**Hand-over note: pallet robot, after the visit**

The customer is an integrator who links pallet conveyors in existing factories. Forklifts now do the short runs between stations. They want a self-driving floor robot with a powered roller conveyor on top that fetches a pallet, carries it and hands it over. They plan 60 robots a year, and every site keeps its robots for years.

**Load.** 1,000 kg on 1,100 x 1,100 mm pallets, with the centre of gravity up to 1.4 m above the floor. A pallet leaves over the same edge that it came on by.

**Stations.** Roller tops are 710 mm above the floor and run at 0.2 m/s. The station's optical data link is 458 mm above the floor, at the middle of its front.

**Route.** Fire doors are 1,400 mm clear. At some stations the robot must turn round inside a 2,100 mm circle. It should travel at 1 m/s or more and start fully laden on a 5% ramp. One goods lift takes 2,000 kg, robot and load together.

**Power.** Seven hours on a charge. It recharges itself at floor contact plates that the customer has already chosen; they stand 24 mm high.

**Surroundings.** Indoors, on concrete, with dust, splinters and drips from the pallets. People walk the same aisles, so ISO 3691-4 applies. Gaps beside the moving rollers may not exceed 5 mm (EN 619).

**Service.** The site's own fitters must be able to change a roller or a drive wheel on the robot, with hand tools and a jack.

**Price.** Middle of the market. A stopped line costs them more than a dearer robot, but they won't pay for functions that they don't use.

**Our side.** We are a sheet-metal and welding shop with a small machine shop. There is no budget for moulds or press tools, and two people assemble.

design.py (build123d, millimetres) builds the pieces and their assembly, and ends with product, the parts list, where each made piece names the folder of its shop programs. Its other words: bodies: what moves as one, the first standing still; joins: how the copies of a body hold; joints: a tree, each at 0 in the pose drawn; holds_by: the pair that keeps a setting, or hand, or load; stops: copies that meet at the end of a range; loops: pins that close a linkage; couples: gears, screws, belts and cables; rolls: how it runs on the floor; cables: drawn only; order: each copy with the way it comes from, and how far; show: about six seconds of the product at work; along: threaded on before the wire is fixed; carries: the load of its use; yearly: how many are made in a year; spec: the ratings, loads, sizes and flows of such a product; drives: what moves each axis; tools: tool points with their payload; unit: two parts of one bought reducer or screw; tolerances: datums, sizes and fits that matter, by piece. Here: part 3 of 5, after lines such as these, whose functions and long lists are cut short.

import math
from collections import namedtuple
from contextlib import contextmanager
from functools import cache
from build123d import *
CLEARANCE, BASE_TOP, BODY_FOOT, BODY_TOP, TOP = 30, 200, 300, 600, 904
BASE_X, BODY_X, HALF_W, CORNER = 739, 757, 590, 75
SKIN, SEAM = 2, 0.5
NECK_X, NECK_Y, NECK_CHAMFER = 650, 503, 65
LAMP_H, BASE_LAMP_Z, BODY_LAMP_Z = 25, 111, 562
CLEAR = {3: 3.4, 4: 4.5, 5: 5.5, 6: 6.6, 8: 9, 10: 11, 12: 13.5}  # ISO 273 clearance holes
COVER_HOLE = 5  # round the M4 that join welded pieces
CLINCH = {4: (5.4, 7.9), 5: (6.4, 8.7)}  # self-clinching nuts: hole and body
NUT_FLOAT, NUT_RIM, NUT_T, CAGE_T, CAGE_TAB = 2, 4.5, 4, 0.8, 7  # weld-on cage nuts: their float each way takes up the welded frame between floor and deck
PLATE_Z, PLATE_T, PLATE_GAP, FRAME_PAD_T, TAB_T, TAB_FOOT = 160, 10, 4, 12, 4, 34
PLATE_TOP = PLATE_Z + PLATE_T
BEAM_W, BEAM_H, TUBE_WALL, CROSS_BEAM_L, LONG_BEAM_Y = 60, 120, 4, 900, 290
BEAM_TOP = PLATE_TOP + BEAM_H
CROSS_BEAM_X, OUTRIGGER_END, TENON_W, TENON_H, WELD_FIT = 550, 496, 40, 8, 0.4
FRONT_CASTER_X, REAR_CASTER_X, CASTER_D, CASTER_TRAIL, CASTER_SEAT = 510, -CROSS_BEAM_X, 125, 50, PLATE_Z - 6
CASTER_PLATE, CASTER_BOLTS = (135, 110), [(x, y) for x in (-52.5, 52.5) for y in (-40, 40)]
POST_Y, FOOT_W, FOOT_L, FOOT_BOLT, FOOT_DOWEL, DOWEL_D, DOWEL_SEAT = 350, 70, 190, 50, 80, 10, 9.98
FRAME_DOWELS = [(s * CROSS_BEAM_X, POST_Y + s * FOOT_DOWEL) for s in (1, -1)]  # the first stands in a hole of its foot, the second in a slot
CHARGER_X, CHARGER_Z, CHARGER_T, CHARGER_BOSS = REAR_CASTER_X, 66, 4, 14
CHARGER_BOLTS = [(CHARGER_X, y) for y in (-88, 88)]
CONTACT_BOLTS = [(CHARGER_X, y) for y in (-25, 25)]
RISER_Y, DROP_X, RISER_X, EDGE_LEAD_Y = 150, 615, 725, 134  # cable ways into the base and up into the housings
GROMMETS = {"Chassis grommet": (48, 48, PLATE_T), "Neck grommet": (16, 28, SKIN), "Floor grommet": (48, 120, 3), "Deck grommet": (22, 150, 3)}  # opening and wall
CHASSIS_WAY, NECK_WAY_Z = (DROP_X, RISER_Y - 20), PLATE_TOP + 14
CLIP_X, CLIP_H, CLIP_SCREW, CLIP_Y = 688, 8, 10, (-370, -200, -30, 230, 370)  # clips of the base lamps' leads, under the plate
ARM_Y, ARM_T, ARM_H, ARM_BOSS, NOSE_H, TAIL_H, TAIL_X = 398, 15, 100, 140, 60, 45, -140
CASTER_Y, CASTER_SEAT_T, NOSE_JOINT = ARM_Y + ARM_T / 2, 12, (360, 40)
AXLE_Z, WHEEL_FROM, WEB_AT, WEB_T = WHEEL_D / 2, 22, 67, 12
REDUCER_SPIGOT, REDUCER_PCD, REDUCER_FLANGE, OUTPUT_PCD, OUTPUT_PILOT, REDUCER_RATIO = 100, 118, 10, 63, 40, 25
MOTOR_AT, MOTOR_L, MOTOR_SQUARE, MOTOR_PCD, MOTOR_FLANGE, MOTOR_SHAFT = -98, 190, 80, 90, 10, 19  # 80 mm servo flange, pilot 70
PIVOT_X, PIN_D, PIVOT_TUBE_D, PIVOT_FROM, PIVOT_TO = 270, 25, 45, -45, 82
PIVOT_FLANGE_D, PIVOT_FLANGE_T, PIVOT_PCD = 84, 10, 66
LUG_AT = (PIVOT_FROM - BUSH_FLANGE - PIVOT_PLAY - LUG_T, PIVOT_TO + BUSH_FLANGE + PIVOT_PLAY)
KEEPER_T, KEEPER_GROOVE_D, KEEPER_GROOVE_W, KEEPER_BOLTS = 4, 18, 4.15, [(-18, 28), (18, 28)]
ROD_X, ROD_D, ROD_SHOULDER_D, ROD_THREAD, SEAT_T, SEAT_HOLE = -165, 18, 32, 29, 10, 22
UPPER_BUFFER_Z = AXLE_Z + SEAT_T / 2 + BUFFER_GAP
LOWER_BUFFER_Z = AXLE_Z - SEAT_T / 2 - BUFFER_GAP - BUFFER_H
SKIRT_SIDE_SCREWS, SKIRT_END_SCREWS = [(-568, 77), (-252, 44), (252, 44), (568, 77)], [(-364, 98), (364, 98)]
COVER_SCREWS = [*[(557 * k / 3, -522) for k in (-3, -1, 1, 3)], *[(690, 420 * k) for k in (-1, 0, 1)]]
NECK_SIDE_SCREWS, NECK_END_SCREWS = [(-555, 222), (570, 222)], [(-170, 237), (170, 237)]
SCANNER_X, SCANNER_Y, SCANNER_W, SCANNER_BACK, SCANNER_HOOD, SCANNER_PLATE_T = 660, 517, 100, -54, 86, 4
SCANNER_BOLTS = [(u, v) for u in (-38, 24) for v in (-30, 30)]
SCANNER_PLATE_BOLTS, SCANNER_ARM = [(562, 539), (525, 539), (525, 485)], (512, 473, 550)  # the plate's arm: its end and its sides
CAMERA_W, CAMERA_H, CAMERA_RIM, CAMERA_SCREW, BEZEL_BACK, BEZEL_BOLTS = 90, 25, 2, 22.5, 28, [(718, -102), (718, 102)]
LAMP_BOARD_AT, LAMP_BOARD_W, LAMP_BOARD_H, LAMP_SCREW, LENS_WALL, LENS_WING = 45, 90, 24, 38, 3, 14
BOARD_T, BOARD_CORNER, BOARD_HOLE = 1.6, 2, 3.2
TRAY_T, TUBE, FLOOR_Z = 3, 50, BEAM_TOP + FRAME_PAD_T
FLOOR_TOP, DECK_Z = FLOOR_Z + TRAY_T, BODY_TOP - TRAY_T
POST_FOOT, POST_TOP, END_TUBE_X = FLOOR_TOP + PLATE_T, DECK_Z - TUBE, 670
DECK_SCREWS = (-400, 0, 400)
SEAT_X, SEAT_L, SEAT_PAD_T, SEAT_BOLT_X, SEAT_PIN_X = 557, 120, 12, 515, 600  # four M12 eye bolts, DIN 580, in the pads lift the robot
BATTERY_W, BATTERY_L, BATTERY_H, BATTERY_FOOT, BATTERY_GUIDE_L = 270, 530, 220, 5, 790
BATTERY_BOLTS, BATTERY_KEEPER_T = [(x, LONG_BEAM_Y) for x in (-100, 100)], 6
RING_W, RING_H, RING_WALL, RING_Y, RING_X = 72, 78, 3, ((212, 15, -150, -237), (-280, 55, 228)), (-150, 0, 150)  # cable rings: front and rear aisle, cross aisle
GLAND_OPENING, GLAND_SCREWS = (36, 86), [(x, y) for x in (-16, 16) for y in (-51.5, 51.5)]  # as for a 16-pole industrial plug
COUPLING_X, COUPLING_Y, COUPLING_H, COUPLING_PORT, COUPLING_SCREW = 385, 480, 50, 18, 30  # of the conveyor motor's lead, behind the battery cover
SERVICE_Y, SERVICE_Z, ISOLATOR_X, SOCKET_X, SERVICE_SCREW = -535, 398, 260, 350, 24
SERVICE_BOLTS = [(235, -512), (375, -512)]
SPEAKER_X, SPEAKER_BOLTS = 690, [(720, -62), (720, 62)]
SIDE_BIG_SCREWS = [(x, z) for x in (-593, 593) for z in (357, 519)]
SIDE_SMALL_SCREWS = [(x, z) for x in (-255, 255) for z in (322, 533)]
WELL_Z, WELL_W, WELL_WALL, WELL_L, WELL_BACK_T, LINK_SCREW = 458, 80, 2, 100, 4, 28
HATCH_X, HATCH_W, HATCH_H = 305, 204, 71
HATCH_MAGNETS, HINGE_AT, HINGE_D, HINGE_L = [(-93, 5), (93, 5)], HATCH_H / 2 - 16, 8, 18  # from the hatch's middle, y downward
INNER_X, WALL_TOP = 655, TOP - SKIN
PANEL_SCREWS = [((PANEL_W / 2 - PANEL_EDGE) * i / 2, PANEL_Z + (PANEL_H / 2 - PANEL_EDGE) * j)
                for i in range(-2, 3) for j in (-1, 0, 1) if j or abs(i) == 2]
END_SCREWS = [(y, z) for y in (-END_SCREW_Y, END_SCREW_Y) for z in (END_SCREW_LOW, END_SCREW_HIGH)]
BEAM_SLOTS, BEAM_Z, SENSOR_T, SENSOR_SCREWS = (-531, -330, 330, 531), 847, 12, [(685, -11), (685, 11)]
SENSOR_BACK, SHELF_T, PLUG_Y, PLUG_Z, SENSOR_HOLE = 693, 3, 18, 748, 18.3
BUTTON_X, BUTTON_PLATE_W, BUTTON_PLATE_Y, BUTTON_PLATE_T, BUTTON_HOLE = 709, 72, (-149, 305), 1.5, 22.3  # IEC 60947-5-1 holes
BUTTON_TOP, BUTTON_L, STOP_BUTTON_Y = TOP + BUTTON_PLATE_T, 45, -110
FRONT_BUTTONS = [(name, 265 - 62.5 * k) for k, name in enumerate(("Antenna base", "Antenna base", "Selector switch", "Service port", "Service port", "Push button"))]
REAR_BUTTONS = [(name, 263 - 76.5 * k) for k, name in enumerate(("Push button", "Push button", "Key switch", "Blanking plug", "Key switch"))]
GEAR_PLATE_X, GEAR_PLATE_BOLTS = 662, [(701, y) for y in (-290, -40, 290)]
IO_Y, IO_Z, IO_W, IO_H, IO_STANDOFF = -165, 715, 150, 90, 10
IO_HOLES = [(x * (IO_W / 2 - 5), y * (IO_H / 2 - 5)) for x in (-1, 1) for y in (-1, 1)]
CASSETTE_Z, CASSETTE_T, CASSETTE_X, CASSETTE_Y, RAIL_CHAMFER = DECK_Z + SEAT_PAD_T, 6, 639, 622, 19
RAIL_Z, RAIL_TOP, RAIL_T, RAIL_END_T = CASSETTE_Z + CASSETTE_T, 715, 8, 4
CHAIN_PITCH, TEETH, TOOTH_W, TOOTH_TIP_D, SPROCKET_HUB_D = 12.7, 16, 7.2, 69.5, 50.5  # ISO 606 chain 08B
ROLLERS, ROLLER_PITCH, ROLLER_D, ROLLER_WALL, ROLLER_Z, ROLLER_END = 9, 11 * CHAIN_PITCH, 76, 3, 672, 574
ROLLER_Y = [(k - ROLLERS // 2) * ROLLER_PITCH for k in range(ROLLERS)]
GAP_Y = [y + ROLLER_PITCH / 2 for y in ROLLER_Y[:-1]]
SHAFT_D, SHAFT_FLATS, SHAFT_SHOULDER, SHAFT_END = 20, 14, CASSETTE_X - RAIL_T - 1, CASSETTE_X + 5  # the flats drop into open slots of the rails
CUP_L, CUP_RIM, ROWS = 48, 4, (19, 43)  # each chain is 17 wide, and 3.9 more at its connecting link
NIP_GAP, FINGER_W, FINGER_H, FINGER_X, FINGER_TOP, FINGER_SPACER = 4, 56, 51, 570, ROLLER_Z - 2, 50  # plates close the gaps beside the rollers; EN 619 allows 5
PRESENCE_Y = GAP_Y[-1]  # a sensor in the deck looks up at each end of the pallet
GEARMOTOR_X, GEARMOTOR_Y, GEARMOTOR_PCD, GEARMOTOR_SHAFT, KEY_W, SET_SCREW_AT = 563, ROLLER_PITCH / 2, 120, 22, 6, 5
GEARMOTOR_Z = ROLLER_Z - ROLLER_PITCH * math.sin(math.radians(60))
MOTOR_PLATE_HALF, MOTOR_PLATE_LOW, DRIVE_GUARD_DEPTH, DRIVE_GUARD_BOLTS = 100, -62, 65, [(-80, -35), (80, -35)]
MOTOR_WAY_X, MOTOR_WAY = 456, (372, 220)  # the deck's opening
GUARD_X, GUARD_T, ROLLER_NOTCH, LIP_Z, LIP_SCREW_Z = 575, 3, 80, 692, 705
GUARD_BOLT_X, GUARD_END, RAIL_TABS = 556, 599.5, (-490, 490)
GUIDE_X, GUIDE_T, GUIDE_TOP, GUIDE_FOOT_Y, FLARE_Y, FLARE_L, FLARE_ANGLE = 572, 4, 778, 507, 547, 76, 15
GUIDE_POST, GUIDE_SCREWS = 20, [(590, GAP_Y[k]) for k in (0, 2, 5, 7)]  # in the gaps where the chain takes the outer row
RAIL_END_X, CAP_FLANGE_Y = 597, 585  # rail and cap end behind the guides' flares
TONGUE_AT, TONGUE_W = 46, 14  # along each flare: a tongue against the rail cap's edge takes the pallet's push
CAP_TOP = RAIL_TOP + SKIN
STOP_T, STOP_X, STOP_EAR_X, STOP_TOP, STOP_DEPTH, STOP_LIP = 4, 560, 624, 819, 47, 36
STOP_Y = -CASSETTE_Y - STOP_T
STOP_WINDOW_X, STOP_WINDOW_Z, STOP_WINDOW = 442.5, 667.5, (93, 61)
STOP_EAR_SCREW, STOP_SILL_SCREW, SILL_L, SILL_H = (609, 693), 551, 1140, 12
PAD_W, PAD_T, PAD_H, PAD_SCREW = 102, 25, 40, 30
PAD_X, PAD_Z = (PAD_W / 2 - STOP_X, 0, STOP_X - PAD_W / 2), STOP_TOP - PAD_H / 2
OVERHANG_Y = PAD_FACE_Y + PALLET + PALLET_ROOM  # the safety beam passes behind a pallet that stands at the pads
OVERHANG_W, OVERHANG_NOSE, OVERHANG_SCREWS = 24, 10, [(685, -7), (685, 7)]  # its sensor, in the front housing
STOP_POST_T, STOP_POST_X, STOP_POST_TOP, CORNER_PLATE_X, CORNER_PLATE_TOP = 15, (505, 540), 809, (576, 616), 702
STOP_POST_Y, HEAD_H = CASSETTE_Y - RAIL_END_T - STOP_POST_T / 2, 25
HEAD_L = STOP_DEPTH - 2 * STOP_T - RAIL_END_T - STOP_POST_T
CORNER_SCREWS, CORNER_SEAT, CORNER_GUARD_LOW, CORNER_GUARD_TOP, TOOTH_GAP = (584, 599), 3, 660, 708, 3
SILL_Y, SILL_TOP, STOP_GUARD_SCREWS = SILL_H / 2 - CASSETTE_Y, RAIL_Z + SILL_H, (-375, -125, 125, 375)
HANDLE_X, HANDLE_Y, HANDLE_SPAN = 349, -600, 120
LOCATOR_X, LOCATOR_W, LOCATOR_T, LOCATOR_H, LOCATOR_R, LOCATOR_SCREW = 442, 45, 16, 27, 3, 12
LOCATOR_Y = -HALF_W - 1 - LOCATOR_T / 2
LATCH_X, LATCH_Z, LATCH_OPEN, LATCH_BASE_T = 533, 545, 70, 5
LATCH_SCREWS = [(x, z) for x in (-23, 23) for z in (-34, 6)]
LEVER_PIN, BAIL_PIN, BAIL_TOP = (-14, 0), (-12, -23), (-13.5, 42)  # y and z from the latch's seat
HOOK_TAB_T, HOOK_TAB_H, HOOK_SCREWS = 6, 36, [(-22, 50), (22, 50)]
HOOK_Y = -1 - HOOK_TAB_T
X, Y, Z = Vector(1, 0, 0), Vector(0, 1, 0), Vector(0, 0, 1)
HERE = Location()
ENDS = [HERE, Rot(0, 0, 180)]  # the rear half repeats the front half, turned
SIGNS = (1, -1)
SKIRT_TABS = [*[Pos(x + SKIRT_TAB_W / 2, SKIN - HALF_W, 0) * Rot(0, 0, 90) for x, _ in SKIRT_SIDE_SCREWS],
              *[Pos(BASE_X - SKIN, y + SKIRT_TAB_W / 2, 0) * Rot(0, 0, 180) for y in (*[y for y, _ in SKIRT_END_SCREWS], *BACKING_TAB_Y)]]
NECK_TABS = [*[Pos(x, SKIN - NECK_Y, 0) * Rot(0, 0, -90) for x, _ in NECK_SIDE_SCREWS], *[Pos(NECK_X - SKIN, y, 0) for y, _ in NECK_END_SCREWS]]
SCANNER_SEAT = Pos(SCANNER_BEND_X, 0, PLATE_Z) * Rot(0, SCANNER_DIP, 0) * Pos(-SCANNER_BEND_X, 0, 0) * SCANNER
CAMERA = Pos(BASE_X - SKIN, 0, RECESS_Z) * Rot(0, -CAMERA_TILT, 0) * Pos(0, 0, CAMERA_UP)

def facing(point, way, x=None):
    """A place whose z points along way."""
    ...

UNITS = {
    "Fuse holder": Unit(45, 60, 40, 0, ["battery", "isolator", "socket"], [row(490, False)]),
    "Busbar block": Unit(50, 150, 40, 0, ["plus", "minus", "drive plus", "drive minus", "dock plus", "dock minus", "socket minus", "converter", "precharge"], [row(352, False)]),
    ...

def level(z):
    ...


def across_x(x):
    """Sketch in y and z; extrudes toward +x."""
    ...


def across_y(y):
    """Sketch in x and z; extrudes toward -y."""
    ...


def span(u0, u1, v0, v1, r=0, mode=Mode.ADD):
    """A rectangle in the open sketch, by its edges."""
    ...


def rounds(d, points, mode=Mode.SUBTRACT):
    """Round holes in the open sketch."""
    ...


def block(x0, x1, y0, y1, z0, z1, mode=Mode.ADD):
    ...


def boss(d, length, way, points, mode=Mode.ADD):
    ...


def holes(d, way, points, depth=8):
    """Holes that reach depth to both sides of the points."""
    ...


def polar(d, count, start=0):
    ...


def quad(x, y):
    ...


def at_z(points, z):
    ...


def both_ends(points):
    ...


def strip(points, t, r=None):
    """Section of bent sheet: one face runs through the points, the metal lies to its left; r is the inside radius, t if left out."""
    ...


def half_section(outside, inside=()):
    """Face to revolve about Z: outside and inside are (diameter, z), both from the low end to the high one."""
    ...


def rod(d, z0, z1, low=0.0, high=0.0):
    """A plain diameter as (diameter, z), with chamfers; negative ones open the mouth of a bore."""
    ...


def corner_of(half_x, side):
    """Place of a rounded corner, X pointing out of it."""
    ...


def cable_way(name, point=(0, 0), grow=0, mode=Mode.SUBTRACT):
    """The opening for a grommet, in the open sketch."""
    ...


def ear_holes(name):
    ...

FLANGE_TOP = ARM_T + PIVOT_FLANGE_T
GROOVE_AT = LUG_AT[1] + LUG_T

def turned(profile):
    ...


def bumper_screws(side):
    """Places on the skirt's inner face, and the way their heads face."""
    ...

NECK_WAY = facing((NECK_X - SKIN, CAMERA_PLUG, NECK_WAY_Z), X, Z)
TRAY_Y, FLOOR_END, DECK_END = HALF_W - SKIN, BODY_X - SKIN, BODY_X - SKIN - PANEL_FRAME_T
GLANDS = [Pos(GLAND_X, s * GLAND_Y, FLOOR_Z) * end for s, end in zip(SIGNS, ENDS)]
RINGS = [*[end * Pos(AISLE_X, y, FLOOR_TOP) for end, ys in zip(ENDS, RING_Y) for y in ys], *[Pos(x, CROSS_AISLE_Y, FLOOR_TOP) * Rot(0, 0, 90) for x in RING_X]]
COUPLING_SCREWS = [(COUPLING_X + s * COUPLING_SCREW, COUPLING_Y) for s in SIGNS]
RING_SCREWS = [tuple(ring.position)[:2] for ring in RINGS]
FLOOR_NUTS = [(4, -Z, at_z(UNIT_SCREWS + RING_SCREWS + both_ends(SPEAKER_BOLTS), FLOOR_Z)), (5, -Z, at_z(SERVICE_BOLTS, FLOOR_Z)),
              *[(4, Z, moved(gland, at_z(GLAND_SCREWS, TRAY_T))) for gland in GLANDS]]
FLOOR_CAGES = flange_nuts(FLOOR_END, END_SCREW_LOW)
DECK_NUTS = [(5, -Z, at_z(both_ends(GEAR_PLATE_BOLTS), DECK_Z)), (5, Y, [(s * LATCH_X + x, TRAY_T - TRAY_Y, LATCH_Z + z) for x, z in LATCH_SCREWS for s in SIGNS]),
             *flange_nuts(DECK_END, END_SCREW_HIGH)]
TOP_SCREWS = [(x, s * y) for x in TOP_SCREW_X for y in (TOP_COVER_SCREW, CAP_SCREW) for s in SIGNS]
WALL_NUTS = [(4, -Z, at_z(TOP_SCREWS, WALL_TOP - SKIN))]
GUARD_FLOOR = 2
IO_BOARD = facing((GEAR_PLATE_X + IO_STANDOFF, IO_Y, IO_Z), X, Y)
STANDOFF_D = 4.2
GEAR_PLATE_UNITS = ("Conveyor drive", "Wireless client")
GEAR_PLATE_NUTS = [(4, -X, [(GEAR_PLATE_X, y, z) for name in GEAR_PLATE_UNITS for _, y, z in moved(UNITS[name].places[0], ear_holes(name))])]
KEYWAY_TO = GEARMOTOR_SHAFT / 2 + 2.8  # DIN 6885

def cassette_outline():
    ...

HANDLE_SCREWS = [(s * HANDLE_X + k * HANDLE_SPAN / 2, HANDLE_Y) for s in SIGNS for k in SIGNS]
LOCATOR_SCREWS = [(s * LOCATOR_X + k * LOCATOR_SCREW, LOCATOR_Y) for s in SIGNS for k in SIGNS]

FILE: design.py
@cache
def make_chain_guard():
    with BuildPart() as guard:
        with BuildSketch(across_y(GUARD_END)):
            add(strip([(545, RAIL_Z), (GUARD_X + GUARD_T, RAIL_Z), (GUARD_X + GUARD_T, RAIL_TOP - 3)], GUARD_T))
        extrude(amount=2 * GUARD_END)
        with BuildSketch(across_x(GUARD_X)):
            with Locations(*[(y, ROLLER_Z) for y in ROLLER_Y]):
                Circle(ROLLER_NOTCH / 2)
                span(-ROLLER_NOTCH / 2, ROLLER_NOTCH / 2, 0, ROLLER_NOTCH)
            for s in SIGNS:
                span(s * ROLLER_Y[-1], s * CASSETTE_Y, ROLLER_Z - 16, RAIL_TOP)
            rounds(3, [(y, LIP_SCREW_Z) for y in GAP_Y], Mode.ADD)
        extrude(amount=GUARD_T, mode=Mode.SUBTRACT)
        holes(CLEAR[4], Z, [(GUARD_BOLT_X, y, RAIL_Z) for y in GAP_Y])
    return guard.part


TONGUES = [Pos(GUIDE_X, s * FLARE_Y) * Rot(0, 0, -s * FLARE_ANGLE) * Pos(GUIDE_T / 2, s * TONGUE_AT) for s in SIGNS]


def flare_room(side):
    """What lies before the back of a guide's flare, in the open sketch."""
    with Locations(TONGUES[SIGNS.index(side)]):
        span(-30, GUIDE_T / 2 + 0.3, -side * (TONGUE_AT - 5), side * FLARE_L)


def corner_guard(side):
    """Shuts the chain case under a flare: its web reaches in between the end roller's tube and teeth. Before the flare it stays under the rollers' crowns."""
    with BuildPart() as guard:
        (front, back), axis, end = CORNER_PLATE_X, side * ROLLER_Y[-1], side * (STOP_POST_Y - STOP_POST_T / 2 - SEAM)
        web, teeth = ROLLER_END + CUP_RIM + TOOTH_GAP, ROLLER_END + ROWS[0] - TOOTH_W / 2 - TOOTH_GAP
        block(front, RAIL_END_X, side * FLARE_Y, end, CORNER_GUARD_LOW, RAIL_TOP - SEAM)
        block(front, back, end, side * (STOP_POST_Y + STOP_POST_T / 2 - SEAM), CORNER_PLATE_TOP, RAIL_TOP - SEAM)
        for x0, x1, d in ((front, web, ROLLER_NOTCH), (web, teeth, SPROCKET_HUB_D + 2 * TOOTH_GAP), (teeth, back, TOOTH_TIP_D + 2 * TOOTH_GAP)):
            with BuildSketch(across_x(x0)):
                rounds(d, [(axis, ROLLER_Z)], Mode.ADD)
                span(axis - d / 2, axis + d / 2, RAIL_Z, ROLLER_Z)
            extrude(amount=x1 - x0, mode=Mode.SUBTRACT)
        with BuildSketch(level(CORNER_GUARD_TOP)):
            flare_room(side)
            span(front, web, 0, end)
        extrude(amount=RAIL_TOP - CORNER_GUARD_TOP, mode=Mode.SUBTRACT)
        with Locations(*[(x, side * STOP_POST_Y, RAIL_TOP) for x in CORNER_SCREWS]):
            CounterBoreHole(COVER_HOLE / 2, 4.5, RAIL_TOP - CORNER_PLATE_TOP - CORNER_SEAT)
    return guard.part


@cache
def make_left_corner_guard():
    return corner_guard(1)


@cache
def make_right_corner_guard():
    return corner_guard(-1)


@cache
def make_rail_cap():
    """Its outer flange holds the rollers' shafts down; its ends stand back behind the flares."""
    with BuildPart() as cap:
        outer, inner = CASSETTE_X + 2 * SKIN, GUARD_X - SKIN
        with BuildSketch(across_y(CAP_FLANGE_Y)):
            add(strip([(outer, ROLLER_Z + SHAFT_D / 2 + SEAM), (outer, CAP_TOP), (inner, CAP_TOP), (inner, LIP_Z)], SKIN))
        extrude(amount=2 * CAP_FLANGE_Y)
        with BuildSketch(level(RAIL_TOP)):
            add(cassette_outline())
            span(GUARD_X + 4, CASSETTE_X, -CASSETTE_Y, CASSETTE_Y, mode=Mode.INTERSECT)
        extrude(amount=SKIN)
        with BuildSketch(level(ROLLER_Z)):
            for s in SIGNS:
                span(0, GUARD_X + 4, s * FLARE_Y, s * CASSETTE_Y)
                span(CASSETTE_X - SKIN, outer + 1, s * CAP_FLANGE_Y, s * (CAP_FLANGE_Y + 2 * SKIN))  # bend relief
                flare_room(s)
            rounds(CLEAR[8], GUIDE_SCREWS, Mode.ADD)
        extrude(amount=CAP_TOP - ROLLER_Z, mode=Mode.SUBTRACT)
        holes(ROLLER_NOTCH, X, [(GUARD_X, y, ROLLER_Z) for y in ROLLER_Y])
        holes(CLEAR[3], X, [(GUARD_X, y, LIP_SCREW_Z) for y in GAP_Y])
    return cap.part


@cache
def make_guide():
    with BuildPart() as guide:
        flare = Vector(math.sin(math.radians(FLARE_ANGLE)), math.cos(math.radians(FLARE_ANGLE))) * FLARE_L
        tip_x, tip_y, bend = GUIDE_X + flare.X, FLARE_Y + flare.Y, 2 * GUIDE_T
        with BuildSketch(level(CAP_TOP + 1)):
            add(strip([(tip_x, tip_y), (GUIDE_X, FLARE_Y), (GUIDE_X, -FLARE_Y), (tip_x, -tip_y)], GUIDE_T))
        extrude(amount=GUIDE_TOP - CAP_TOP - 1)
        fillet(guide.edges().filter_by(lambda e: abs(e.length - GUIDE_T) < 0.01 and abs(e.center().Y) > tip_y - 3), 14)
        with Locations(*TONGUES):
            block(-GUIDE_T / 2, GUIDE_T / 2, -TONGUE_W / 2, TONGUE_W / 2, RAIL_TOP - 1, CAP_TOP + 20)
        block(0, CASSETTE_X, -GUIDE_FOOT_Y, GUIDE_FOOT_Y, CAP_TOP, CAP_TOP + bend, Mode.SUBTRACT)
        for s in SIGNS:
            block(0, CASSETTE_X, s * GUIDE_FOOT_Y, s * (GUIDE_FOOT_Y + GUIDE_T), CAP_TOP, CAP_TOP + bend + 2, Mode.SUBTRACT)  # bend reliefs
        with BuildSketch(across_y(GUIDE_FOOT_Y)):
            add(strip([(GUIDE_X, CAP_TOP + 20), (GUIDE_X, CAP_TOP), (CASSETTE_X - 2, CAP_TOP)], GUIDE_T))
        extrude(amount=2 * GUIDE_FOOT_Y)
        holes(CLEAR[8], Z, at_z(GUIDE_SCREWS, CAP_TOP))
    return guide.part


@cache
def make_load_stop():
    with BuildPart() as stop:
        lip_y = STOP_Y + STOP_DEPTH
        with BuildSketch(across_x(-STOP_X)):
            add(strip([(lip_y, STOP_TOP - STOP_LIP), (lip_y, STOP_TOP), (STOP_Y, STOP_TOP), (STOP_Y, RAIL_Z)], STOP_T))
        extrude(amount=2 * STOP_X)
        with BuildSketch(across_y(-CASSETTE_Y)) as ears:
            span(-STOP_EAR_X, STOP_EAR_X, RAIL_Z, CAP_TOP, 3)
            span(-STOP_X, STOP_X, RAIL_Z, CAP_TOP + 30)
            fillet(ears.vertices().filter_by(lambda v: abs(v.X) == STOP_X and abs(v.Y - CAP_TOP) < 0.01), 14)
        extrude(amount=STOP_T)
        with BuildSketch(across_y(-CASSETTE_Y)):
            with Locations(*[(s * STOP_WINDOW_X, STOP_WINDOW_Z) for s in SIGNS]):
                RectangleRounded(*STOP_WINDOW, 2)
            rounds(CLEAR[6], [(s * STOP_EAR_SCREW[0], STOP_EAR_SCREW[1]) for s in SIGNS], Mode.ADD)
            rounds(CLEAR[5], [(s * STOP_SILL_SCREW, RAIL_Z + SILL_H / 2) for s in SIGNS], Mode.ADD)
        extrude(amount=STOP_T, mode=Mode.SUBTRACT)
        holes(4, Y, [(x + s * PAD_SCREW, lip_y, PAD_Z) for x in PAD_X for s in SIGNS])
    return stop.part


def pad_layer(t, hole):
    with BuildPart() as layer:
        with BuildSketch():
            RectangleRounded(PAD_W, PAD_H, 1)
            rounds(hole, [(s * PAD_SCREW, 0) for s in SIGNS])
        extrude(amount=t)
    return layer.part


@cache
def make_pad_plate():
    return pad_layer(SKIN, CLEAR[4])


@cache
def make_stop_pad():
    """Cellular polyurethane of 0.7 MPa: the three pads give 12 mm when 1,000 kg run in at 0.2 m/s."""
    return pad_layer(PAD_T, 18)


@cache
def make_locator_block():
    with BuildPart() as locator:
        with BuildSketch():
            RectangleRounded(LOCATOR_W, LOCATOR_T, LOCATOR_R)
        extrude(amount=-LOCATOR_H)
        holes(5, Z, [(s * LOCATOR_SCREW, 0, 0) for s in SIGNS], 10)
    return locator.part


@cache
def make_handle():
    with BuildPart() as handle:
        half = HANDLE_SPAN / 2
        with BuildLine() as path:
            FilletPolyline((-half, 0, 0), (-half, 0, -18), (-half, -12, -32), (half, -12, -32), (half, 0, -18), (half, 0, 0), radius=9)
        with BuildSketch(Plane((-half, 0, 0))):
            Circle(4)
        sweep(path=path.wire())
        holes(5, Z, [(s * half, 0, 0) for s in SIGNS], 9)
    return handle.part


@cache
def make_latch_base():
    with BuildPart() as base:
        with BuildSketch(Plane.XZ):
            span(-30, 30, -42, 14, 3)
            rounds(CLEAR[5], LATCH_SCREWS)
        extrude(amount=LATCH_BASE_T)
        with BuildSketch(across_x(12.1), across_x(-14.6)):  # ears
            span(-LATCH_BASE_T, LEVER_PIN[0], -7, 7)
            rounds(14, [LEVER_PIN], Mode.ADD)
        extrude(amount=2.5)
        for s in SIGNS:
            boss(5, 7, s * X, [(s * 9.5, *LEVER_PIN)])
    return base.part


@cache
def make_latch_lever():
    with BuildPart() as lever:
        with BuildSketch(across_x(-12)):
            Polygon((-20, 0), (-20, -76), (-15, -76), (-LATCH_BASE_T, -42), (-LATCH_BASE_T, -32), (-8, 0), align=None)
            rounds(12, [LEVER_PIN], Mode.ADD)
            rounds(5.1, [LEVER_PIN])
            rounds(6.1, [BAIL_PIN])
        extrude(amount=24)
        block(-9.7, 9.7, -21, 0, -32, 10, Mode.SUBTRACT)
        block(-9.7, 9.7, -18, 0, -80, -32, Mode.SUBTRACT)
        for s in SIGNS:
            block(s * 3, s * 6, -21, -19.3, -72, -38, Mode.SUBTRACT)  # beads
    return lever.part


@cache
def make_latch_bail():
    with BuildPart() as bail:
        pin, top = Vector(0, *BAIL_PIN), Vector(0, *BAIL_TOP)
        way, length = (top - pin).normalized(), (top - pin).length
        plane = Plane(pin, x_dir=X, z_dir=X.cross(way))
        with BuildSketch(plane):
            span(-12, 12, length - 23, length + 2, 5)
            span(-8, 8, length - 19, length - 2, 1, Mode.SUBTRACT)
        extrude(amount=2, both=True)
        fillet(bail.edges().filter_by(Axis((0, 0, 0), plane.z_dir), reverse=True), 0.9)
        boss(3.6, length - 21, way, [pin])
        boss(6, 30, X, [pin - X * 15])
        for s in SIGNS:
            boss(10, 6, s * X, [pin + X * s * 12.1])
    return bail.part


@cache
def make_latch_hook():
    with BuildPart() as hook:
        with BuildSketch(across_y(HOOK_Y)):
            span(-29, 29, 42, 58, 4)
            span(-6.5, 6.5, 36, 45)
            rounds(CLEAR[5], HOOK_SCREWS)
        extrude(amount=2)
        seat = BAIL_TOP[1] - 2.06
        block(-6.5, 6.5, HOOK_Y - 2, -19, seat - 2.5, seat)
        block(-6.5, 6.5, -17, -19, seat, seat + 5)
    return hook.part


# ---------------------------------------------------------------- standard parts

HEADS = {"ISO4762": {3: (5.5, 3, 2.5), 6: (10, 6, 5), 8: (13, 8, 6), 10: (16, 10, 8), 12: (18, 12, 10)},
         "ISO7380": {3: (5.7, 1.65, 2), 4: (7.6, 2.2, 2.5), 5: (9.5, 2.75, 3), 6: (10.5, 3.3, 4), 8: (14, 4.4, 5), 10: (17.5, 5.5, 6)}}


@cache
def make_screw(standard, d, length):
    across, high, key = HEADS[standard][d]
    dome = [(across, 0), (across, 0.15 * high), (0.9 * across, 0.4 * high), (0.4 * across + 0.5, high)]
    with BuildPart() as screw:
        revolve(half_section([*rod(d, -length, 0, d / 10), *(dome if standard == "ISO7380" else rod(across, 0, high, 0, d / 12))]), Axis.Z)
        with BuildSketch(level(high)):
            RegularPolygon(key / 2, 6, major_radius=False)
        extrude(amount=-high * 0.55, mode=Mode.SUBTRACT)
    return screw.part


@cache
def make_hexagon_screw():
    with BuildPart() as screw:
        revolve(half_section(rod(10, -16, 0, 0.6)), Axis.Z)
        with BuildSketch():
            RegularPolygon(8, 6, major_radius=False)
        extrude(amount=6.4)
    return screw.part


@cache
def make_clinch_nut(d):
    shank, body = CLINCH[d]
    return turned(([*rod(shank, -0.9, 0), *rod(body, 0, 2)], rod(d, -0.9, 2)))


@cache
def make_cage_nut(d):
    with BuildPart() as nut:
        with BuildSketch():
            Rectangle(d + 2 * NUT_RIM, d + 2 * NUT_RIM)
            Circle(d / 2, mode=Mode.SUBTRACT)
        extrude(amount=NUT_T)
    return nut.part


@cache
def make_nut_cage(d):
    with BuildPart() as cage:
        room = d / 2 + NUT_RIM + NUT_FLOAT
        half = room + CAGE_T
        block(-half, half, -half, half, 0, NUT_T + CAGE_T)
        block(-half - CAGE_TAB, half + CAGE_TAB, -room, room, 0, CAGE_T)
        block(-room, room, -room, room, 0, NUT_T, Mode.SUBTRACT)
        holes(CLEAR[d] + 2 * NUT_FLOAT, Z, [(0, 0, NUT_T)])
    return cage.part


@cache
def make_pin(d, length, chamfer_size):
    return turned((rod(d, 0, length, chamfer_size, chamfer_size), []))


@cache
def make_set_screw():
    return turned((rod(6, -10, 0, 0.6), []))


@cache
def make_grommet(name):
    wall, lip = GROMMETS[name][2], 1.5
    with BuildPart() as grommet:
        for grow, z0, z1, mode in ((2, -lip, 0, Mode.ADD), (0, 0, wall, Mode.ADD), (2, wall, wall + lip, Mode.ADD), (-2, -lip, wall + lip, Mode.SUBTRACT)):
            with BuildSketch(level(z0)):
                cable_way(name, grow=grow, mode=Mode.ADD)
            extrude(amount=z1 - z0, mode=mode)
    return grommet.part


@cache
def make_standoff():
    return turned((rod(STANDOFF_D, 0, IO_STANDOFF), rod(3, 0, IO_STANDOFF)))


# ---------------------------------------------------------------- where each copy stands, in the order of assembly

AT, BODIES, JOINS, STEPS = {}, {"frame": []}, [], [[]]


def fit(piece, places, body="frame"):
    """Notes where copies of a piece stand and what they move with; gives their names."""
    first = len(AT.setdefault(piece, []))
    AT[piece] += places
    copies = [f"{piece}-{k + 1}" for k in range(first, len(AT[piece]))]
    BODIES.setdefault(body, []).extend(copies if body != "frame" else [])
    return copies


def step(copies, way, travel, at=HERE):
    """way is one direction, or a list of moves from the place outward."""
    turn = lambda v: [round(c, 4) for c in (at * Pos(v)).position - at.position]
    moves = {"path": [turn(v) for v in way]} if isinstance(way, list) else {"from": turn(way.normalized()), "travel": travel}
    STEPS[-1].append({"put": copies, **(moves if STEPS[-1] else {})})


def put(piece, way, travel, *places, at=HERE, body="frame", **joins):
    """One step. joins: weld=[copies], press=[copies] and so on."""
    copies = fit(piece, [at * p for p in places or [HERE]], body)
    JOINS.extend([copy, other, kind] for copy in copies for kind, others in joins.items() for other in others)
    step(copies, way, travel, at)
    return copies


def put_unit(way, travel, at, *parts):
    """The parts of a bought unit, as (piece, place, body)."""
    copies = [fit(piece, [at * place], body)[0] for piece, place, body in parts]
    step(copies, way, travel, at)
    return copies


def screw(piece, way, points, at=HERE, body="frame"):
    """Screws in metal are locked, as the robot shakes: the M3, which hold plastics and boards, by a nylon patch."""
    lock = ", nylon patch" if "M3x" in piece else ", thread lock"
    return put(piece + lock, way, 40, *[facing(p, way) for p in points], at=at, body=body)


def clinch(sheet, nuts, at=HERE):
    """The nuts are pressed in before the sheet is coated."""
    for d, way, points in nuts:
        put(f"Clinch nut M{d}", way, 10, *[facing(p, way) for p in points], at=at, press=sheet)


@contextmanager
def group(name, way, travel, at=HERE):
    """What is built aside, and then put on as one."""
    STEPS.append([])
    yield
    steps = STEPS.pop()
    STEPS[-1].append({"group": name, "steps": steps})
    step([f"@{name}"], way, travel, at)


def lamp(half_x, side, z, at, wall):
    place = at * Pos(0, 0, z) * corner_of(half_x, side)
    with group(f"lamp {len(AT.get('Lamp lens', [])) + 1}", -X, 60, place):
        put("Lamp lens", X, 0, at=place, glue=wall)
        put("Lamp board", -X, 30, facing((LAMP_BOARD_AT, 0, 0), X, Y), at=place)
        screw("Button screw M3x8", -X, [(LAMP_BOARD_AT, s * LAMP_SCREW, 0) for s in SIGNS], place)


SIDES, END_NAMES = {"left": 1, "right": -1}, dict(zip(("front", "rear"), ENDS))
FEET = [Pos(x, y, 0) * Rot(0, 0, 0 if y > 0 else 180) for x, y in quad(CROSS_BEAM_X, POST_Y)]
PIVOTS = {side: facing((PIVOT_X, s * ARM_Y, AXLE_Z), s * Y, -s * X) for side, s in SIDES.items()}
FLIP = Rot(180, 0, 0)

# Chassis: MIG fillet welds
chassis = put("Chassis plate", Z, 0, Pos(0, 0, PLATE_Z))
beam_z = PLATE_TOP + BEAM_H / 2
cross_beams = [put(f"{name.title()} cross beam", Z, 150, Pos(s * CROSS_BEAM_X, 0, beam_z), weld=chassis)[0] for name, s in zip(END_NAMES, SIGNS)]
for s in SIGNS:
    beam = put("Long beam", Z, 150, Pos(0, s * LONG_BEAM_Y, beam_z), weld=chassis + cross_beams)
    put("Battery pad", Z, 30, Pos(0, s * LONG_BEAM_Y, BEAM_TOP), weld=beam)
    put("Outrigger", Z, 150, Pos(PIVOT_X, s * (OUTRIGGER_END + LONG_BEAM_Y + BEAM_W / 2) / 2, beam_z), weld=chassis + beam)
frame_pads = [put("Frame pad", Z, 30, Pos(x, y, BEAM_TOP) * ENDS[k // 2], weld=[cross_beams[k // 2]]) for k, (x, y) in enumerate(quad(CROSS_BEAM_X, POST_Y))]
put("Pivot lug", -Z, 120, *[pivot * Pos(0, 0, z) for pivot in PIVOTS.values() for z in LUG_AT], weld=chassis)
for end in ENDS:
    put("Skirt tab", -Z, 150, *SKIRT_TABS, at=end, weld=chassis)
    put("Neck tab", Z, 150, *NECK_TABS, at=end, weld=chassis)
for (x, y), pad in zip(FRAME_DOWELS, frame_pads[::2]):
    put("Frame dowel", Z, 30, Pos(x, y, BEAM_TOP), press=pad)

# Drive units on their rockers
AXLES = {side: facing((0, s * ARM_Y, AXLE_Z), s * Y, X) for side, s in SIDES.items()}
for side, axle in AXLES.items():
    arm, wheel, rotor, y = f"{side} arm", f"{side} wheel", f"{side} rotor", SIDES[side] * CASTER_Y
    stop = Pos(ROD_X, y, 0)
    with group(f"{side} stop", -Z, 120):
        stop_rod = put("Stop rod", Z, 0, at=stop)
        put("Rubber buffer", -Z, 80, Pos(0, 0, UPPER_BUFFER_Z), at=stop, press=stop_rod)
    screw("Button screw M10x25", Z, [(0, 0, PLATE_TOP)], stop)
    with group(f"{side} drive", -Z, 260):
        rocker = facing((0, y, AXLE_Z), -Y, X)
        plate = put("Suspension arm", Z, 0, rocker, body=arm)
        nose = put("Rocker nose", X, 40, rocker, body=arm, weld=plate)  # MIG butt weld, through from both sides
        put("Caster seat", -Z, 30, Pos(FRONT_CASTER_X, y, PLATE_Z), body=arm, weld=nose)
        put("Buffer seat", Z, 100, Pos(0, 0, AXLE_Z), at=stop, body=arm, weld=plate)
        pivot = axle * Pos(PIVOT_X, 0, 0)
        with group(f"{side} pivot", Z, 90, pivot):
            tube = put("Pivot tube", Z, 0, at=pivot, body=arm)
            put("Pivot bush", Z, 30, Pos(0, 0, PIVOT_TO), at=pivot, body=arm, press=tube)
            put("Pivot bush", -Z, 30, Pos(0, 0, PIVOT_FROM) * FLIP, at=pivot, body=arm, press=tube)
        screw("Cap screw M8x25", Z, at_z(polar(PIVOT_PCD, 6), FLANGE_TOP), pivot, arm)
        put_unit(-Z, 100, axle, ("Reducer housing", HERE, arm), ("Reducer output", HERE, wheel), ("Reducer input", HERE, rotor))
        screw("Cap screw M8x25", -Z, at_z(polar(REDUCER_PCD, 6), -REDUCER_FLANGE), axle, arm)
        put_unit(-Z, 60, axle * Pos(0, 0, MOTOR_AT), ("Servo motor", HERE, arm), ("Servo rotor", HERE, rotor))
        screw("Cap screw M6x20", -Z, at_z(polar(MOTOR_PCD, 4, 45), MOTOR_AT - MOTOR_FLANGE), axle, arm)
        with group(wheel, Z, 90, axle):
            hub = put("Wheel hub", Z, 0, at=axle, body=wheel)
            band, _ = put_unit(-Z, 90, axle, ("Tyre band", HERE, wheel), ("Tyre", HERE, wheel))
            JOINS.append([band, hub[0], "press"])
        screw("Cap screw M8x20", Z, at_z(polar(OUTPUT_PCD, 6), WEB_AT + WEB_T), axle, wheel)
    inboard = PIVOTS[side] * Pos(0, 0, LUG_AT[0] + GROOVE_AT) * Rot(0, 180, 0)  # pin and keeper go in from the middle of the chassis
    put("Pivot pin", Z, 200, at=inboard)
    put("Pin keeper", SIDES[side] * X, 80, Pos(0, 0, GROOVE_AT), at=inboard)
    screw("Button screw M6x12", Z, at_z(KEEPER_BOLTS, GROOVE_AT + KEEPER_T), inboard)
    put("Rubber buffer", -Z, 80, Pos(0, 0, LOWER_BUFFER_Z), at=stop, press=stop_rod)
    put("Buffer washer", -Z, 80, Pos(0, 0, LOWER_BUFFER_Z - 2.5), at=stop)
    screw("Button screw M10x25", -Z, [(0, 0, LOWER_BUFFER_Z - 2.5)], stop)

# Charging contacts
with group("charger", -Z, 180):
    put("Charger bracket", Z, 0)
    put_unit(-Z, 40, Pos(CHARGER_X, 0, 0), ("Collector housing", HERE, "frame"), ("Charging contacts", HERE, "shoe"))
    screw("Button screw M6x12", Z, at_z(CONTACT_BOLTS, CHARGER_Z + CHARGER_T))
screw("Cap screw M8x12", -Z, at_z(CHARGER_BOLTS, PLATE_Z - CHARGER_T))

# Sensors and neck
for name, end in END_NAMES.items():
    with group(f"{name} scanner", -Z, 260):
        put("Scanner plate", Z, 0, at=end)
        put("Safety laser scanner", Z, 30, at=end * SCANNER_SEAT)
        screw("Button screw M5x12", -Z, at_z(SCANNER_BOLTS, -SCANNER_PLATE_T), end * SCANNER_SEAT)
    screw("Button screw M6x12", -Z, at_z(SCANNER_PLATE_BOLTS, PLATE_Z - SCANNER_PLATE_T), end)
    with group(f"{name} camera", Z, 150):
        put("Camera bezel", Z, 0, at=end)
        put("Depth camera", X, 40, at=end * CAMERA)
        screw("Button screw M3x6", -X, [(-BEZEL_BACK, s * CAMERA_SCREW, 0) for s in SIGNS], end * CAMERA)
    screw("Button screw M4x8", Z, at_z(BEZEL_BOLTS, PLATE_TOP + 4), end)
    put("Cover spacer", Z, 140, *[Pos(x, y, PLATE_TOP) for x, y in COVER_SCREWS], at=end)
    put("Neck side", Z, 140, at=end)
    screw("Button screw M4x8", -Y, [(x, -NECK_Y, z) for x, z in NECK_SIDE_SCREWS], end)
    put("Chassis grommet", Z, 30, Pos(*CHASSIS_WAY, PLATE_Z), at=end)
    put("Cable clip", -Z, 30, *[Pos(CLIP_X, y, PLATE_Z) for y in CLIP_Y], at=end)
    screw("Button screw M4x8", -Z, [(CLIP_X - CLIP_SCREW, y, PLATE_Z - 2) for y in CLIP_Y], end)
    with group(f"{name} neck", Z, 140):
        put("Neck end", Z, 0, at=end)
        put("Neck grommet", X, 20, NECK_WAY, at=end)
    screw("Button screw M4x8", X, [(NECK_X, y, z) for y, z in NECK_END_SCREWS], end)

# Casters, screwed on from below: the front ones to the rockers, the rear ones to the chassis
CASTERS = {f"{end} {side} caster": (Pos(x, s * CASTER_Y, 0), f"{side} arm" if x > 0 else "frame")
           for end, x in zip(END_NAMES, (FRONT_CASTER_X, REAR_CASTER_X)) for side, s in SIDES.items()}
for name, (place, carrier) in CASTERS.items():
    put_unit(-Z, 200, place, ("Caster plate", HERE, carrier), ("Caster fork", HERE, f"{name} fork"),
             ("Caster wheel", facing((-CASTER_TRAIL, 0, CASTER_D / 2), Y), f"{name} wheel"))
    for s in SIGNS:
        put("Hexagon screw M10x16, thread lock", [-Z * 17, Y * s * 40, -Z * 150], 0, *[Pos(x, y, CASTER_SEAT) * FLIP for x, y in CASTER_BOLTS if s * y > 0], at=place, body=carrier)

# Skirts and covers of the base
for name, end in END_NAMES.items():
    with group(f"{name} skirt", X, 1450, end):
        skirt = put("Skirt", Z, 0, at=end)
        corner = put("Scanner corner", X, 200, at=end, weld=skirt)  # TIG, ground flush
        put("Corner top", Z, 20, at=end, weld=corner)
        rail = put("Bumper rail", X, 180, at=end)
        for point, way in bumper_screws(-1) + bumper_screws(1):
            screw("Button screw M4x6", way, [point], end)
        put("Safety edge", X, 180, at=end, glue=rail)
        lamp(BASE_X, -1, BASE_LAMP_Z, end, skirt)
        lamp(BASE_X, 1, BASE_LAMP_Z, end, corner)
    screw("Button screw M4x8", -Y, [(x, -HALF_W, z) for x, z in SKIRT_SIDE_SCREWS], end)
    screw("Button screw M4x8", X, [(BASE_X, y, z) for y, z in SKIRT_END_SCREWS], end)
for end in ENDS:
    put("Base cover", [X * 12 - Y * 12, Z * 150], 0, at=end)
    screw("Button screw M4x8", Z, at_z(COVER_SCREWS, BASE_TOP), end)

# Body floor with the electrics, upper frame, battery and deck
with group("floor", Z, 60):
    floor = put("Body floor", Z, 0)
    clinch(floor, FLOOR_NUTS)
    for d, way, points in FLOOR_CAGES:
        for point in points:
            cage, _ = put_unit(Z, 10, facing(point, way, Z.cross(way)), (f"Nut cage M{d}", HERE, "frame"), (f"Cage nut M{d}", HERE, "frame"))
            JOINS.append([cage, floor[0], "weld"])  # spot welds
    put("Battery keeper", Z, 90, Pos(0, -BATTERY_L / 2 - 1, FLOOR_TOP), weld=floor)
    put("Battery guide", Z, 90, *[Pos(s * (BATTERY_W / 2 + 1), (BATTERY_GUIDE_L - BATTERY_L) / 2, FLOOR_TOP) * end for s, end in zip(SIGNS, ENDS)], weld=floor)
    put("Floor grommet", Z, 20, *[Pos(x, y, FLOOR_Z) for x, y in both_ends([(DROP_X, RISER_Y)])])
    for gland in GLANDS:
        put("Cable gland", -Z, 30, at=gland)
        screw("Button screw M4x8", -Z, at_z(GLAND_SCREWS, -3), gland)
    put("Cable ring", Z, 90, *RINGS)
    screw("Button screw M4x8", Z, at_z(RING_SCREWS, FLOOR_TOP + RING_WALL))
    for name, unit in UNITS.items():
        for place in unit.places:
            if place.position.Z == FLOOR_TOP:
                put(name, Z, 120, at=place)
                screw("Button screw M4x8", Z, [(x, y, 3) for x, y, _ in ear_holes(name)], place)
    put("Service bracket", Z, 120)
    screw("Button screw M5x8", Z, at_z(SERVICE_BOLTS, FLOOR_TOP + TRAY_T))
    for name, x in (("Battery isolator", ISOLATOR_X), ("Charging socket", SOCKET_X)):
        put(name, [Y * 50, Z * 100], 0, Pos(x, SERVICE_Y + TRAY_T, SERVICE_Z))
        screw("Button screw M4x8", -Y, [(x + s * SERVICE_SCREW, SERVICE_Y, SERVICE_Z) for s in SIGNS])
    for end in ENDS:
        put("Speaker", Z, 170, at=end)
        screw("Button screw M4x8", Z, at_z(SPEAKER_BOLTS, FLOOR_TOP + 3), end)
with group("upper frame", Z, 200):
    tube_z = POST_TOP + TUBE / 2
    top_tubes = put("Top tube", Z, 0, *[Pos(0, s * POST_Y, tube_z) for s in SIGNS])
    put("End tube", Z, 70, *[Pos(s * END_TUBE_X, 0, tube_z) * Rot(0, 0, 90) * FLIP for s in SIGNS], weld=top_tubes)
    seats = []
    for k, foot in enumerate(FEET):
        x, y, _ = foot.position
        post = put("Post", -Z, 40, Pos(x, y, (POST_FOOT + POST_TOP) / 2) * Rot(0, 90, 0), weld=[top_tubes[k % 2]])
        put("Post foot", -Z, 30, Pos(0, 0, FLOOR_TOP) * foot, weld=post)
        seats += put("Seat pad", Z, 30, Pos(SEAT_X, y if x > 0 else -y, DECK_Z), at=ENDS[k // 2], weld=[top_tubes[k % 2]])
    for s, seat in zip(SIGNS, seats[1::2]):
        put("Cassette dowel", Z, 30, Pos(s * SEAT_PIN_X, -POST_Y, DECK_Z), press=[seat])
screw("Cap screw M12x25", Z, [(x, y + s * FOOT_BOLT, POST_FOOT) for x, y in quad(CROSS_BEAM_X, POST_Y) for s in SIGNS])
put("Battery", Y, 920, Pos(0, 0, FLOOR_TOP))
screw("Cap screw M8x16", Z, at_z(BATTERY_BOLTS, FLOOR_TOP + BATTERY_FOOT))

with group("deck", Z, 130):
    deck = put("Body deck", Z, 0)
    clinch(deck, DECK_NUTS)
    put("Motor gasket", Z, 20, Pos(MOTOR_WAY_X, GEARMOTOR_Y, BODY_TOP), glue=deck)
    put("Seat gasket", Z, 20, *[Pos(x, y, BODY_TOP) for x, y in quad(SEAT_X, POST_Y)], glue=deck)
    put("Presence sensor", Z, 70, *[Pos(0, s * PRESENCE_Y, BODY_TOP) for s in SIGNS])
    put("Sensor nut", -Z, 60, *[Pos(0, s * PRESENCE_Y, DECK_Z) * FLIP for s in SIGNS])
    put("Motor coupling", -Z, 60, Pos(COUPLING_X, COUPLING_Y, DECK_Z))
    screw("Button screw M4x8", Z, at_z(COUPLING_SCREWS, BODY_TOP))
screw("Button screw M4x8", Z, [(x, s * POST_Y, BODY_TOP) for x in DECK_SCREWS for s in SIGNS])

# End housings
for (name, end), buttons in zip(END_NAMES.items(), (FRONT_BUTTONS, REAR_BUTTONS)):
    top_z = TOP - SKIN / 2
    with group(f"{name} housing", X, 160, end):
        wall = put("Housing wall", Z, 0, at=end)
        put("Panel frame", -X, 150, at=end, weld=wall)  # spot welds
        with group(f"{name} inner wall", -X, 150, end):
            inner = put("Front inner wall" if name == "front" else "Inner wall", Z, 0, at=end, weld=wall)  # TIG, ground flush
            clinch(inner, WALL_NUTS, end)
            put("Sensor shelf", X, 110, at=end, weld=inner)  # spot welds
            put("Top bridge", Z, 20, Pos(0, 0, top_z), Pos(0, 0, top_z) * FLIP, at=end, weld=inner)  # spot welds
        for side in SIGNS:
            lamp(BODY_X, side, BODY_LAMP_Z, end, wall)
        if name == "front":  # it goes in by its neighbour's opening
            put("Overhang sensor", [X * 5, Y * (BEAM_SLOTS[-1] - OVERHANG_Y), X * 19, Z * 80], 0, Pos(0, OVERHANG_Y, BEAM_Z))
            screw("Cap screw M3x16", Z, [(x, OVERHANG_Y + y, BEAM_Z + SENSOR_T / 2) for x, y in OVERHANG_SCREWS])
        put("Beam sensor", [X * 23, Z * 80], 0, *[Pos(0, y, BEAM_Z) for y in BEAM_SLOTS], at=end)
        screw("Cap screw M3x16", Z, [(x, slot + y, BEAM_Z + SENSOR_T / 2) for slot in BEAM_SLOTS for x, y in SENSOR_SCREWS], end)
        put("Hole plug", -X, 30, facing((INNER_X, PLUG_Y, PLUG_Z), -X), at=end, snap=inner)
    screw("Button screw M4x12", X, [(BODY_X, y, z) for y, z in END_SCREWS], end)
    put("Deck grommet", Z, 20, Pos(RISER_X, RISER_Y, DECK_Z), at=end)
    with group(f"{name} gear plate", X, 120, end):
        plate = put("Gear plate", X, 0, at=end)
        clinch(plate, GEAR_PLATE_NUTS if name == "front" else ())
        put("Standoff", -Z, 20, *[Pos(x, y, -IO_STANDOFF) for x, y in IO_HOLES], at=end * IO_BOARD, press=plate)
        put("IO board", Z, 50, at=end * IO_BOARD)
        screw("Button screw M3x6", Z, at_z(IO_HOLES, BOARD_T), end * IO_BOARD)
        for unit in GEAR_PLATE_UNITS if name == "front" else ():
            put(unit, Z, 60, at=UNITS[unit].places[0])
            screw("Button screw M4x8", Z, [(x, y, 3) for x, y, _ in ear_holes(unit)], UNITS[unit].places[0])
    screw("Button screw M5x12", Z, at_z(GEAR_PLATE_BOLTS, BODY_TOP + 2 * SKIN), end)
    with group(f"{name} button panel", Z, 70):
        cover = put("Top cover", Z, 0, Pos(0, 0, top_z), at=end)
        put(f"{name.title()} button plate", Z, 20, Pos(BUTTON_X, 0, TOP), at=end, glue=cover)
        put("Button guard", Z, 20, Pos(BUTTON_X, STOP_BUTTON_Y, BUTTON_TOP), at=end)
        put("Emergency stop button", Z, 100, Pos(BUTTON_X, STOP_BUTTON_Y, BUTTON_TOP + GUARD_FLOOR), at=end)
        for device, y in buttons:
            put(device, Z, 100, Pos(BUTTON_X, y, BUTTON_TOP), at=end)
        put("Panel nut", -Z, 60, *[Pos(BUTTON_X, y, TOP - 4) for y in (STOP_BUTTON_Y, *[y for _, y in buttons])], at=end)
    put("Corner cap", Z, 60, Pos(0, 0, top_z), Pos(0, 0, top_z) * FLIP, at=end)
    screw("Button screw M4x8", Z, at_z(TOP_SCREWS, TOP), end)
    put("Service panel", X, 30, at=end)
    screw("Button screw M4x8", X, [(BODY_X, y, z) for y, z in PANEL_SCREWS], end)

# Side covers
HATCH = facing((HATCH_X, -TRAY_Y, SERVICE_Z), Y, X)


def fit_side_cover(piece, end):
    back_y = WELL_L - TRAY_Y
    with group(piece.lower(), -Y, 130, end):
        cover = put(piece, Y, 0, at=end)
        well = put("Sensor well", Y, 30, facing((0, -TRAY_Y, WELL_Z), Y, X), at=end, weld=cover)
        put("Well back", Y, 30, facing((0, back_y, WELL_Z), Y, X), at=end, weld=well)
        if end is HERE:
            frame = put("Hatch frame", Z, 120, at=HATCH, weld=cover)  # spot welds
            hatch = put("Hatch", -Z, 30, Pos(0, 0, -SKIN), at=HATCH, body="hatch")
            for s, turn in zip(SIGNS, ENDS):
                pin, barrel = put_unit(Z, 120, HATCH * Pos(s * HATCH_W / 2, HINGE_AT, 0) * turn, ("Hinge pin", HERE, "frame"), ("Hinge barrel", HERE, "hatch"))
                JOINS.extend([[pin, cover[0], "weld"], [barrel, hatch[0], "weld"]])
            put("Magnet", Z, 120, *[Pos(x, y, 0) for x, y in HATCH_MAGNETS], at=HATCH, glue=frame)
        put("Optical link", -Y, 130, facing((0, back_y, WELL_Z), -Y, X), at=end)
        screw("Button screw M4x8", -Y, [(s * LINK_SCREW, back_y - 3, WELL_Z) for s in SIGNS], end)
    screw("Button screw M5x12", -Y, [(x, -HALF_W, z) for x, z in SIDE_BIG_SCREWS], end)
    screw("Button screw M4x12", -Y, [(x, -HALF_W, z) for x, z in SIDE_SMALL_SCREWS], end)


fit_side_cover("Stop side cover", ENDS[0])

# Conveyor cassette
LATCHES = {f"latch {k + 1}": Pos(s * LATCH_X, -HALF_W, LATCH_Z) for k, s in enumerate(SIGNS)}
GEARMOTOR = facing((GEARMOTOR_X, GEARMOTOR_Y, GEARMOTOR_Z), X, Y)
SPROCKET_AT = Pos(0, 0, ROLLER_END - GEARMOTOR_X)
# The wheels that the chain loops link, from one side of the deck to the other; the motor's is the sixth
CHAIN_WHEELS = [(f"roller {k + 1}", f"Roller sprocket-{k + 1}", y, ROLLER_Z) for k, y in enumerate(ROLLER_Y)]
CHAIN_WHEELS.insert(5, ("conveyor", "Motor sprocket-1", GEARMOTOR_Y, GEARMOTOR_Z))
with group("cassette", Z, 480):
    plate = put("Cassette plate", Z, 0, Pos(0, 0, CASSETTE_Z))
    rails = put("Rail", Z, 120, *ENDS, weld=plate)
    sill = put("Sill", Z, 30, Pos(0, SILL_Y, RAIL_Z + SILL_H / 2), weld=plate)
    put("Nip guard", Z, 110, weld=plate)
    put("Guide post", Z, 120, *[Pos(x, y, 0) for x, y in both_ends(GUIDE_SCREWS)], weld=plate)
    for s, end, rail in zip(SIGNS, ENDS, rails):
        corner = put("Corner plate", Z, 110, Pos(0, STOP_POST_Y, 0) * end, weld=plate)
        post = put("Stop post", Z, 110, Pos(0, -STOP_POST_Y, 0) * end, weld=[*plate, *sill])
        for turn, behind in zip((HERE, FLIP)[::s], (corner, post)):
            put("Rail end", Z, 110, Pos(0, 0, (RAIL_Z + RAIL_TOP) / 2) * turn, at=end, weld=[*plate, rail, *behind])
        put("Post head", Z, 40, Pos(s * (STOP_POST_X[0] + STOP_POST_T / 2), (STOP_POST_T + HEAD_L) / 2 - STOP_POST_Y, STOP_POST_TOP - HEAD_H / 2), weld=post)
    put("Motor plate", -Z, 30, Pos(GEARMOTOR_X, GEARMOTOR_Y, GEARMOTOR_Z), weld=plate)
    put("Hook tab", -Z, 130, *LATCHES.values(), weld=plate)
    for latch in LATCHES.values():
        put("Latch hook", -Y, 40, at=latch)
        screw("Button screw M5x8", -Y, [(x, HOOK_Y - 2, z) for x, z in HOOK_SCREWS], latch)
    put("Handle", -Z, 130, *[Pos(s * HANDLE_X, HANDLE_Y, CASSETTE_Z) for s in SIGNS])
    put("Locator block", -Z, 130, *[Pos(s * LOCATOR_X, LOCATOR_Y, CASSETTE_Z) for s in SIGNS])
    screw("Button screw M5x12", Z, at_z(HANDLE_SCREWS + LOCATOR_SCREWS, RAIL_Z))
    put_unit([-Z * 60, -Y * 130], 0, GEARMOTOR, ("Gearmotor", HERE, "frame"), ("Gearmotor shaft", HERE, "conveyor"))
    screw("Cap screw M8x20", Z, at_z(polar(GEARMOTOR_PCD, 4, 45), CASSETTE_T), GEARMOTOR)
    put("Motor sprocket", Z, 90, SPROCKET_AT, at=GEARMOTOR, body="conveyor")
    screw("Set screw", X, [(KEYWAY_TO - 0.3 + 10, 0, SET_SCREW_AT)], GEARMOTOR * SPROCKET_AT, "conveyor")
    for end in ENDS:
        put("Chain guard", Z, 120, at=end)
        put("Finger spacer", Z, 120, *[Pos(GUARD_BOLT_X, y, RAIL_Z + GUARD_T) for y in GAP_Y], at=end)
    for k, y in enumerate(ROLLER_Y):
        roller = f"roller {k + 1}"
        way = [Y * 80, X * 20, Y * 120] if k == 0 else Y  # the first passes under the heads of the stop's posts
        tube, sprocket, _ = put_unit(way, 200, facing((0, y, ROLLER_Z), X, Y),
                                     ("Roller tube", HERE, roller), ("Roller sprocket", Pos(0, 0, ROLLER_END), roller), ("Roller shaft", HERE, "frame"))
        JOINS.append([sprocket, tube, "weld"])  # by the roller's maker
    for k, (a, b) in enumerate(zip(CHAIN_WHEELS, CHAIN_WHEELS[1:])):
        place = facing((ROLLER_END + ROWS[(k + 1) % 2], *a[2:]), X, (0, b[2] - a[2], b[3] - a[3]))
        STEPS[-1].append({"put": fit("Chain", [place]), "in_place": "wound"})  # laid round its sprockets and closed with its connecting link
    put("Guard spacer", Z, 90, *[Pos(y, z, CASSETTE_T) for y, z in DRIVE_GUARD_BOLTS], at=GEARMOTOR)
    put("Drive guard", X, 90, Pos(GEARMOTOR_X, GEARMOTOR_Y, GEARMOTOR_Z))
    screw("Button screw M4x8", Z, at_z(DRIVE_GUARD_BOLTS, CASSETTE_T + DRIVE_GUARD_DEPTH + SKIN), GEARMOTOR)
    put("Stop side guard", [Z * 80, Y * 22, Z * 120], 0)  # it passes under the heads of the stop's posts
    screw("Button screw M4x8", Z, [(x, SILL_Y, SILL_TOP + SKIN) for x in STOP_GUARD_SCREWS])
    for end in ENDS:
        for side, s in SIDES.items():
            put(f"{side.title()} corner guard", Z, 70, at=end)
            screw("Button screw M4x12", Z, [(x, s * STOP_POST_Y, CORNER_PLATE_TOP + CORNER_SEAT) for x in CORNER_SCREWS], end)
        put("Rail cap", Z, 40, at=end)
        screw("Button screw M3x6", -X, [(GUARD_X - SKIN, y, LIP_SCREW_Z) for y in GAP_Y], end)
        put("Guide", Z, 40, at=end)
        screw("Button screw M8x20", Z, at_z(GUIDE_SCREWS, CAP_TOP + GUIDE_T), end)
    with group("load stop", [Z * 35, -Y * 100], 0):
        put("Load stop", Y, 0)
        for x in PAD_X:
            pad = facing((x, STOP_Y + STOP_DEPTH, PAD_Z), Y, X)
            put("Stop pad", Z, 40, Pos(0, 0, SKIN), at=pad, glue=put("Pad plate", Z, 40, at=pad))
            screw("Button screw M4x6", Z, [(s * PAD_SCREW, 0, SKIN) for s in SIGNS], pad)
    screw("Button screw M6x16", -Y, [(s * STOP_EAR_SCREW[0], STOP_Y, STOP_EAR_SCREW[1]) for s in SIGNS])
    screw("Button screw M5x12", -Y, [(s * STOP_SILL_SCREW, STOP_Y, RAIL_Z + SILL_H / 2) for s in SIGNS])
screw("Cap screw M12x16", Z, [(s * SEAT_BOLT_X, POST_Y, RAIL_Z) for s in SIGNS])
put("Finger plate", Z, 160, *[Pos(0, y, FINGER_TOP) for y in GAP_Y])
screw("Button screw M4x8", Z, [(s * GUARD_BOLT_X, y, FINGER_TOP) for y in GAP_Y for s in SIGNS])
for name, latch in LATCHES.items():
    put_unit([Z * 6, -Y * 60], 0, latch, ("Latch base", HERE, "frame"), ("Latch lever", HERE, f"{name} lever"), ("Latch bail", HERE, f"{name} bail"))
    screw("Button screw M5x12", -Y, [(x, -LATCH_BASE_T, z) for x, z in LATCH_SCREWS], latch)
fit_side_cover("Battery cover", ENDS[1])  # last, once the conveyor motor is plugged in

# ---------------------------------------------------------------- cables

CABLES, TAKEN = [], []
ORANGE, RED, BLACK, GREY, YELLOW, GREEN = [f"{c} rubber" for c in ("orange", "red", "black", "grey", "yellow", "green")]
HIGH_LANE_Z, HOUSING_LANE_Z = FLOOR_TOP + 50, 632
# In the cable rings power lies low and the screened signal cables lie above it; elsewhere cables are tied together and to the frame every 150
POWER_LANES = [(x, z) for x in (0, -11, 11, -22, 22) for z in (23, 12, 34)]
SIGNAL_LANES = [(x, z) for z in (46, 53, 60, 67) for x in (0, -7, 7, -14, 14, -21, 21, -28, 28)]
RISER_LANES = [iter([RISER_Y - 36 + 6.5 * k for k in range(12)]) for _ in ENDS]


def cable(d, finish, points, end_body="frame"):
    """Straight runs through the points, with bends of 3.5 diameters' radius; short jogs between lanes are drawn tighter"""
    points = [Vector(*p) for p in points]
    points = [p for p, before in zip(points, [None, *points]) if before is None or (p - before).length > 0.01]
    runs = [b - a for a, b in zip(points, points[1:])]
    marks = [(points[0], runs[0])]
    for corner, a, b in zip(points[1:], runs, runs[1:]):
        if a.get_angle(b) > 1:
            room = [run.length * (0.9 if run is runs[0] or run is runs[-1] else 0.49) for run in (a, b)]
            back = min(3.5 * d * math.tan(math.radians(a.get_angle(b)) / 2), *room)
            marks += [(corner - a.normalized() * back, a), (corner + b.normalized() * back, b)]
    marks.append((points[-1], runs[-1]))
    through = [["frame", [round(c, 1) for c in p], [round(c, 3) for c in way.normalized()]] for p, way in marks]
    through[-1][0] = end_body
    CABLES.append({"d": d, "finish": finish, "through": through})
